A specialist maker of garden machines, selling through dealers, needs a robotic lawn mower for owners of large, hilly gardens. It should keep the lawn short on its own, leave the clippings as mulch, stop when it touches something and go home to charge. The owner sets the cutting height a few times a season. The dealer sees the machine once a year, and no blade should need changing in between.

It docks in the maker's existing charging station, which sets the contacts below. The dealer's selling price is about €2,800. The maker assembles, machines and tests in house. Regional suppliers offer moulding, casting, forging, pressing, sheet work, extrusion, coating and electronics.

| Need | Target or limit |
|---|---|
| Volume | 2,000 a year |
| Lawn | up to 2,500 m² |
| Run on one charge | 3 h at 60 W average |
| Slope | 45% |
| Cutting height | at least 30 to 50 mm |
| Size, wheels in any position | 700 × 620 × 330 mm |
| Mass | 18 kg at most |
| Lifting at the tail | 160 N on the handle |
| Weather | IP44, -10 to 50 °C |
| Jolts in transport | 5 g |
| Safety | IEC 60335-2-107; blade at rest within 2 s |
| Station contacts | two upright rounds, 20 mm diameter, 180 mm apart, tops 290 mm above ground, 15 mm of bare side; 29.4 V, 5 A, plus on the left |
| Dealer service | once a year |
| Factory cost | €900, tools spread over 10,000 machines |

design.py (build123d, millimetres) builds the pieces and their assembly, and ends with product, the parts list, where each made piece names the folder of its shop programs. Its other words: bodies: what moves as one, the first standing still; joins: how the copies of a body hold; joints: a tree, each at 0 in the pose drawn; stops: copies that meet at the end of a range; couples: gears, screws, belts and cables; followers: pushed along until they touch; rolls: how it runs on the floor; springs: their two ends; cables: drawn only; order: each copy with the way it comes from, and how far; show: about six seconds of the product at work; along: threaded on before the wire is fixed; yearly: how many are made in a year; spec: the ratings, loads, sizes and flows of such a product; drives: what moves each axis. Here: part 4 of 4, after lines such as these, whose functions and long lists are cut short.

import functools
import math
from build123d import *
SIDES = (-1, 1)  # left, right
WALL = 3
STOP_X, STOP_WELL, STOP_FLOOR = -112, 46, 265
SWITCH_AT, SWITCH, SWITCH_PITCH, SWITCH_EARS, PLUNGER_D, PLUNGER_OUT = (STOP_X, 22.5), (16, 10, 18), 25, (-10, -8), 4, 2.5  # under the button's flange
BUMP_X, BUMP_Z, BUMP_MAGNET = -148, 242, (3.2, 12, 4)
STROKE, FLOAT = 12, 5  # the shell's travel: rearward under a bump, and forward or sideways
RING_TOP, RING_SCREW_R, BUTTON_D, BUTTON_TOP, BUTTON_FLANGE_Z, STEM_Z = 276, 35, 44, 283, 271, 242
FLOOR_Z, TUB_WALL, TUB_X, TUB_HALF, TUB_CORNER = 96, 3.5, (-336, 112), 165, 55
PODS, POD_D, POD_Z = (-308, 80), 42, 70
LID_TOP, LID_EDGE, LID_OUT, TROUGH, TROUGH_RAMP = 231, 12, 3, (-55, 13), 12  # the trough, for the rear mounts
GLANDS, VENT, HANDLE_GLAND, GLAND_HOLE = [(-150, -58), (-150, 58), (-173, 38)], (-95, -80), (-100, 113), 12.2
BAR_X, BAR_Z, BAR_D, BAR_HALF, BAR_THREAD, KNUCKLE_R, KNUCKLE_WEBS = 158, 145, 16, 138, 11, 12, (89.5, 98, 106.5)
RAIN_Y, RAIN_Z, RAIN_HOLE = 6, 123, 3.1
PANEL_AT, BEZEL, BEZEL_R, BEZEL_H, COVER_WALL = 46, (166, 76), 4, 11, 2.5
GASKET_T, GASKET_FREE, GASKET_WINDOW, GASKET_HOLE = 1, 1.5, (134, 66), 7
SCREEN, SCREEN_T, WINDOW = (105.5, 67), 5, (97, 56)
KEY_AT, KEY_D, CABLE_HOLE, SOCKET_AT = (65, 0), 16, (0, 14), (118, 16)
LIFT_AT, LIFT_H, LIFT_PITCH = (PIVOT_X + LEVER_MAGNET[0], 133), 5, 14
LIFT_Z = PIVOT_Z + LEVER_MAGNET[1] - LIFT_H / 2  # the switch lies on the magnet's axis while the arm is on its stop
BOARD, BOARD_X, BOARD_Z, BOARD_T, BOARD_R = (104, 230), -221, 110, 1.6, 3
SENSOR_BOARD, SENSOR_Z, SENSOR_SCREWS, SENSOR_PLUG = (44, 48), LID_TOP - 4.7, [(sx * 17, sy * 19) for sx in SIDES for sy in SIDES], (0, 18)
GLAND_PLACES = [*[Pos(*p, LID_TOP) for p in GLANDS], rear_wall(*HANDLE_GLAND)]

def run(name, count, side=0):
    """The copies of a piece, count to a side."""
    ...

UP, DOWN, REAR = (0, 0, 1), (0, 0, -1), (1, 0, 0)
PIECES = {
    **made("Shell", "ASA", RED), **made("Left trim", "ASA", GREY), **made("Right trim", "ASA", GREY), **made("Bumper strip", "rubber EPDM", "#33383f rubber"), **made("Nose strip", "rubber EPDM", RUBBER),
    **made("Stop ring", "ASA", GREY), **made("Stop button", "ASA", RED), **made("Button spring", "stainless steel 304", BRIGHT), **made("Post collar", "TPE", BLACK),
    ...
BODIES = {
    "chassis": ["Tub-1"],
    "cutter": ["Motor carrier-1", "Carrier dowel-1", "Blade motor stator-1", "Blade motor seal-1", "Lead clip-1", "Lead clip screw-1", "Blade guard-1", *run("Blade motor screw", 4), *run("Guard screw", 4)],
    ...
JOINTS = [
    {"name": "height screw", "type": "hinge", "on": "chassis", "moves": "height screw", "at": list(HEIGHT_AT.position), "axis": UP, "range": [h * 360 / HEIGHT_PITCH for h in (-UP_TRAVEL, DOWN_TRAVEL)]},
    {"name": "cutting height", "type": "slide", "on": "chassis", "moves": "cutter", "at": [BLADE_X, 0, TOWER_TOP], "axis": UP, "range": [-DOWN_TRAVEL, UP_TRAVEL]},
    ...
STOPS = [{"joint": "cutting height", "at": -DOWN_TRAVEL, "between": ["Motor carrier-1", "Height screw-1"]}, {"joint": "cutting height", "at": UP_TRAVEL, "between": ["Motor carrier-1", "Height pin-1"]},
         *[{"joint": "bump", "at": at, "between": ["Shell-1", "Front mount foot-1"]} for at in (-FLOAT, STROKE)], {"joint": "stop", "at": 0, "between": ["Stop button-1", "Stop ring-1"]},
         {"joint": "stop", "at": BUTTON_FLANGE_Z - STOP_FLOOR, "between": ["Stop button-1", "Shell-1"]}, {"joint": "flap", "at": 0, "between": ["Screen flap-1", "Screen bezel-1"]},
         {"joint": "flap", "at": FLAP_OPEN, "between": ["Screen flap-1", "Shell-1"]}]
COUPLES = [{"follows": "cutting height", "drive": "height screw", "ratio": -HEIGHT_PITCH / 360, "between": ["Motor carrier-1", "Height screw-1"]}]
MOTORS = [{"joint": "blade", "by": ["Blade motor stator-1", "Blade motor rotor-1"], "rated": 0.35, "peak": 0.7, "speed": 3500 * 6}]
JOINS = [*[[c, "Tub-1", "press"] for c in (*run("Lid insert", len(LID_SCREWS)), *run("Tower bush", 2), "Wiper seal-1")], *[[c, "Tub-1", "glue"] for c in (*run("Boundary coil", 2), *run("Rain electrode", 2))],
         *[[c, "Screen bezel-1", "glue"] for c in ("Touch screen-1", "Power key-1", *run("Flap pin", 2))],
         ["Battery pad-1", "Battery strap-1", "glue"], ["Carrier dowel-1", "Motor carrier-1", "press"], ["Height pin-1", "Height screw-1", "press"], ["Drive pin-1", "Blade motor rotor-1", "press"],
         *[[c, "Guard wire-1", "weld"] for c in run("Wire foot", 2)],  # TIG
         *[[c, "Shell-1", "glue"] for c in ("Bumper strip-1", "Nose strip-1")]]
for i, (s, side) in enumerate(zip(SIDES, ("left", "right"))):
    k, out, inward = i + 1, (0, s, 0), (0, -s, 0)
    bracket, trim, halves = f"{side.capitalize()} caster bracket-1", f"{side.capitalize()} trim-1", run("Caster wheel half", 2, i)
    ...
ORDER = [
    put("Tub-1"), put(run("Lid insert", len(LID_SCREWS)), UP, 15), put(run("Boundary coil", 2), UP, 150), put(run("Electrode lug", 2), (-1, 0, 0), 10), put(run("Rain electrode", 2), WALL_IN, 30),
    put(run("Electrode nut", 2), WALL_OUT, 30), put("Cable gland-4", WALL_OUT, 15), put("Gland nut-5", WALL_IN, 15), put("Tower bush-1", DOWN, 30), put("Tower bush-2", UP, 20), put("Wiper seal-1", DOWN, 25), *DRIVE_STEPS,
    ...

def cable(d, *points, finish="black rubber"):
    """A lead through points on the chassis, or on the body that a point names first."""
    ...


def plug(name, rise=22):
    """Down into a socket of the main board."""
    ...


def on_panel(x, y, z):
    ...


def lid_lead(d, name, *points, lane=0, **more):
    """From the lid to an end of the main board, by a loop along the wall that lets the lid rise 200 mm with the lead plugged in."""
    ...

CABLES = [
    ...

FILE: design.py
    lid_lead(3, "stop", ("shell", SWITCH_AT[0], SWITCH_AT[1] + SWITCH[1] / 2, STOP_FLOOR - WALL - SWITCH[2] + 3), ("shell", SWITCH_AT[0] - 6, 40, 246), (-140, 34, 250), (-170, 8, 264), (-200, 10, 268), (-200, 38, 268), (-180, 40, 266),
             (*GLANDS[2], LID_TOP + 22), (*GLANDS[2], LID_TOP - 12), (-186, 30, 210), (-225, -60, 206)),
    lid_lead(3.5, "sensors", (BUMP_X, -SENSOR_PLUG[1], SENSOR_Z - BOARD_T - 1), (BUMP_X - 2, -SENSOR_PLUG[1], SENSOR_Z - 14), (-172, -20, 204), (-230, -60, 198), lane=1),
    cable(2, on_panel(*KEY_AT, GASKET_T + BEZEL_H - 0.8), on_panel(*KEY_AT, 5), on_panel(52, 5, 2.5), on_panel(13, 14, 2.5), on_panel(4.5, 14, -4), on_panel(4.5, 14, -16), (15, 22, 186), (-50, 100, 188), (-150, 104, 200),
          (-230, 60, 180), (-236, 84, 156), *plug("key", 24)),
    lid_lead(4, "winter", on_panel(*SOCKET_AT, -15), on_panel(*SOCKET_AT, -40), (-40, 124, 200), (-120, 118, 208), (-200, 116, 208)),
    cable(5, on_panel(*CABLE_HOLE, GASKET_T + BEZEL_H - COVER_WALL - SCREEN_T), on_panel(*CABLE_HOLE, -16), (15, -22, 186), (-40, -112, 200), (-110, -120, 150), (-170, -112, 186), (-240, -110, 176), *plug("screen", 30)),
    cable(3, (BAR_X - 16, -BAR_HALF - 5.3, BAR_Z), (BAR_X - 26, -BAR_HALF - 3, BAR_Z - 1), (134, -131, 128), (146, -114, 115), (144, -102, 112.5), *[tuple((GLAND_PLACES[-1] * Pos(0, 0, z)).position) for z in (22, -12)],
          (88, -104, 126), (40, -116, 168), (-40, -126, 168), (-110, -132, 138), (-165, -114, 140), *plug("handle", 18)),
    *[cable(2.5, (LIFT_AT[0] - 11.5, s * (LIFT_AT[1] + 7.5), LIFT_Z + 3), (-226, s * 136, 112), (-226, s * 126, 134), *plug(f"{side} lift", 24)) for s, side in zip(SIDES, ("left", "right"))],
    cable(2.5, (PODS[0], 0, POD_Z + WALL + 20), (PODS[0] + 9, 0, 101.5), (-280, -3, 101.8), (-257, -22, 103), (-250, -70, 103), (-249, -118, 105), (-248, -124, 124), (-242, -104, 140), *plug("front coil", 24)),
    cable(2.5, (PODS[1] + 11, 0, POD_Z + WALL + 20), (95, -2, 104), (97, -30, 116), (90, -86, 134), (35, -102, 172), (-100, -104, 168), (-200, -98, 152), *plug("rear coil", 22)),
    *[cable(2, (TUB_X[1] - TUB_WALL - 1, s * (RAIN_Y + 12), RAIN_Z), (103, s * 30, RAIN_Z), (84, s * 36, RAIN_Z + 2 * s), (72 + 4 * s, 10 + s * 42, 130 + 2 * s), (66, 84, 144 + 2 * s), (40, 104 + 2 * s, 170), (-60, 106 + 2 * s, 170), (-155, 104 + 2 * s, 150), *plug("rain", 24)) for s in SIDES]]

product = {
    "name": "Robotic lawn mower",
    "yearly": 2000,
    "pieces": PIECES,
    "bodies": BODIES,
    "joins": JOINS,
    "joints": JOINTS,
    "stops": STOPS,
    "couples": COUPLES,
    "drives": MOTORS,
    "followers": [{"joint": "stop switch", "between": ["Stop plunger-1", "Stop button-1"], "toward": -1}],
    "springs": [{"copy": "Button spring-1", "from": ["shell", [STOP_X, 0, STOP_FLOOR]], "to": ["button", [STOP_X, 0, BUTTON_TOP - COVER_WALL]]}],
    "rolls": {"along": [-1, 0, 0], "driven_by": "left wheel", "wheels": [["left wheel", "Tyre-1"], ["right wheel", "Tyre-2"], ["left caster", *run("Caster wheel half", 2)], ["right caster", *run("Caster wheel half", 2, 1)]]},
    "cables": CABLES,
    "order": ORDER,
    "show": [{"move": {"flap": 85, "height screw": 2880}, "seconds": 1}, {"move": {"flap": 0, "blade": 720}, "seconds": 0.7},
             {"move": {"left wheel": 260, "right wheel": 260, "blade": 3600}, "seconds": 2, "steady": True}, {"move": {"bump": STROKE, "blade": 3960}, "seconds": 0.3},
             {"move": {"bump": 0, "left wheel": 150, "right wheel": 150, "left swivel": 180, "right swivel": -180, "blade": 5400}, "seconds": 1.3}, {"move": {"stop": BUTTON_FLANGE_Z - STOP_FLOOR, "blade": 5760}, "seconds": 0.4}, {"move": {"stop": 0}, "seconds": 0.3}],
    "spec": {"size": [620, 500, 300], "grams": 16000, "volts": 25.9, "watts": 60, "run_hours": 3, "ip": 44, "use": "outdoor", "celsius": [-10, 50], "rpm": 3500,
             "loads": [{"on": "Handle bar-1", "newtons": 160, "way": UP}]},
}
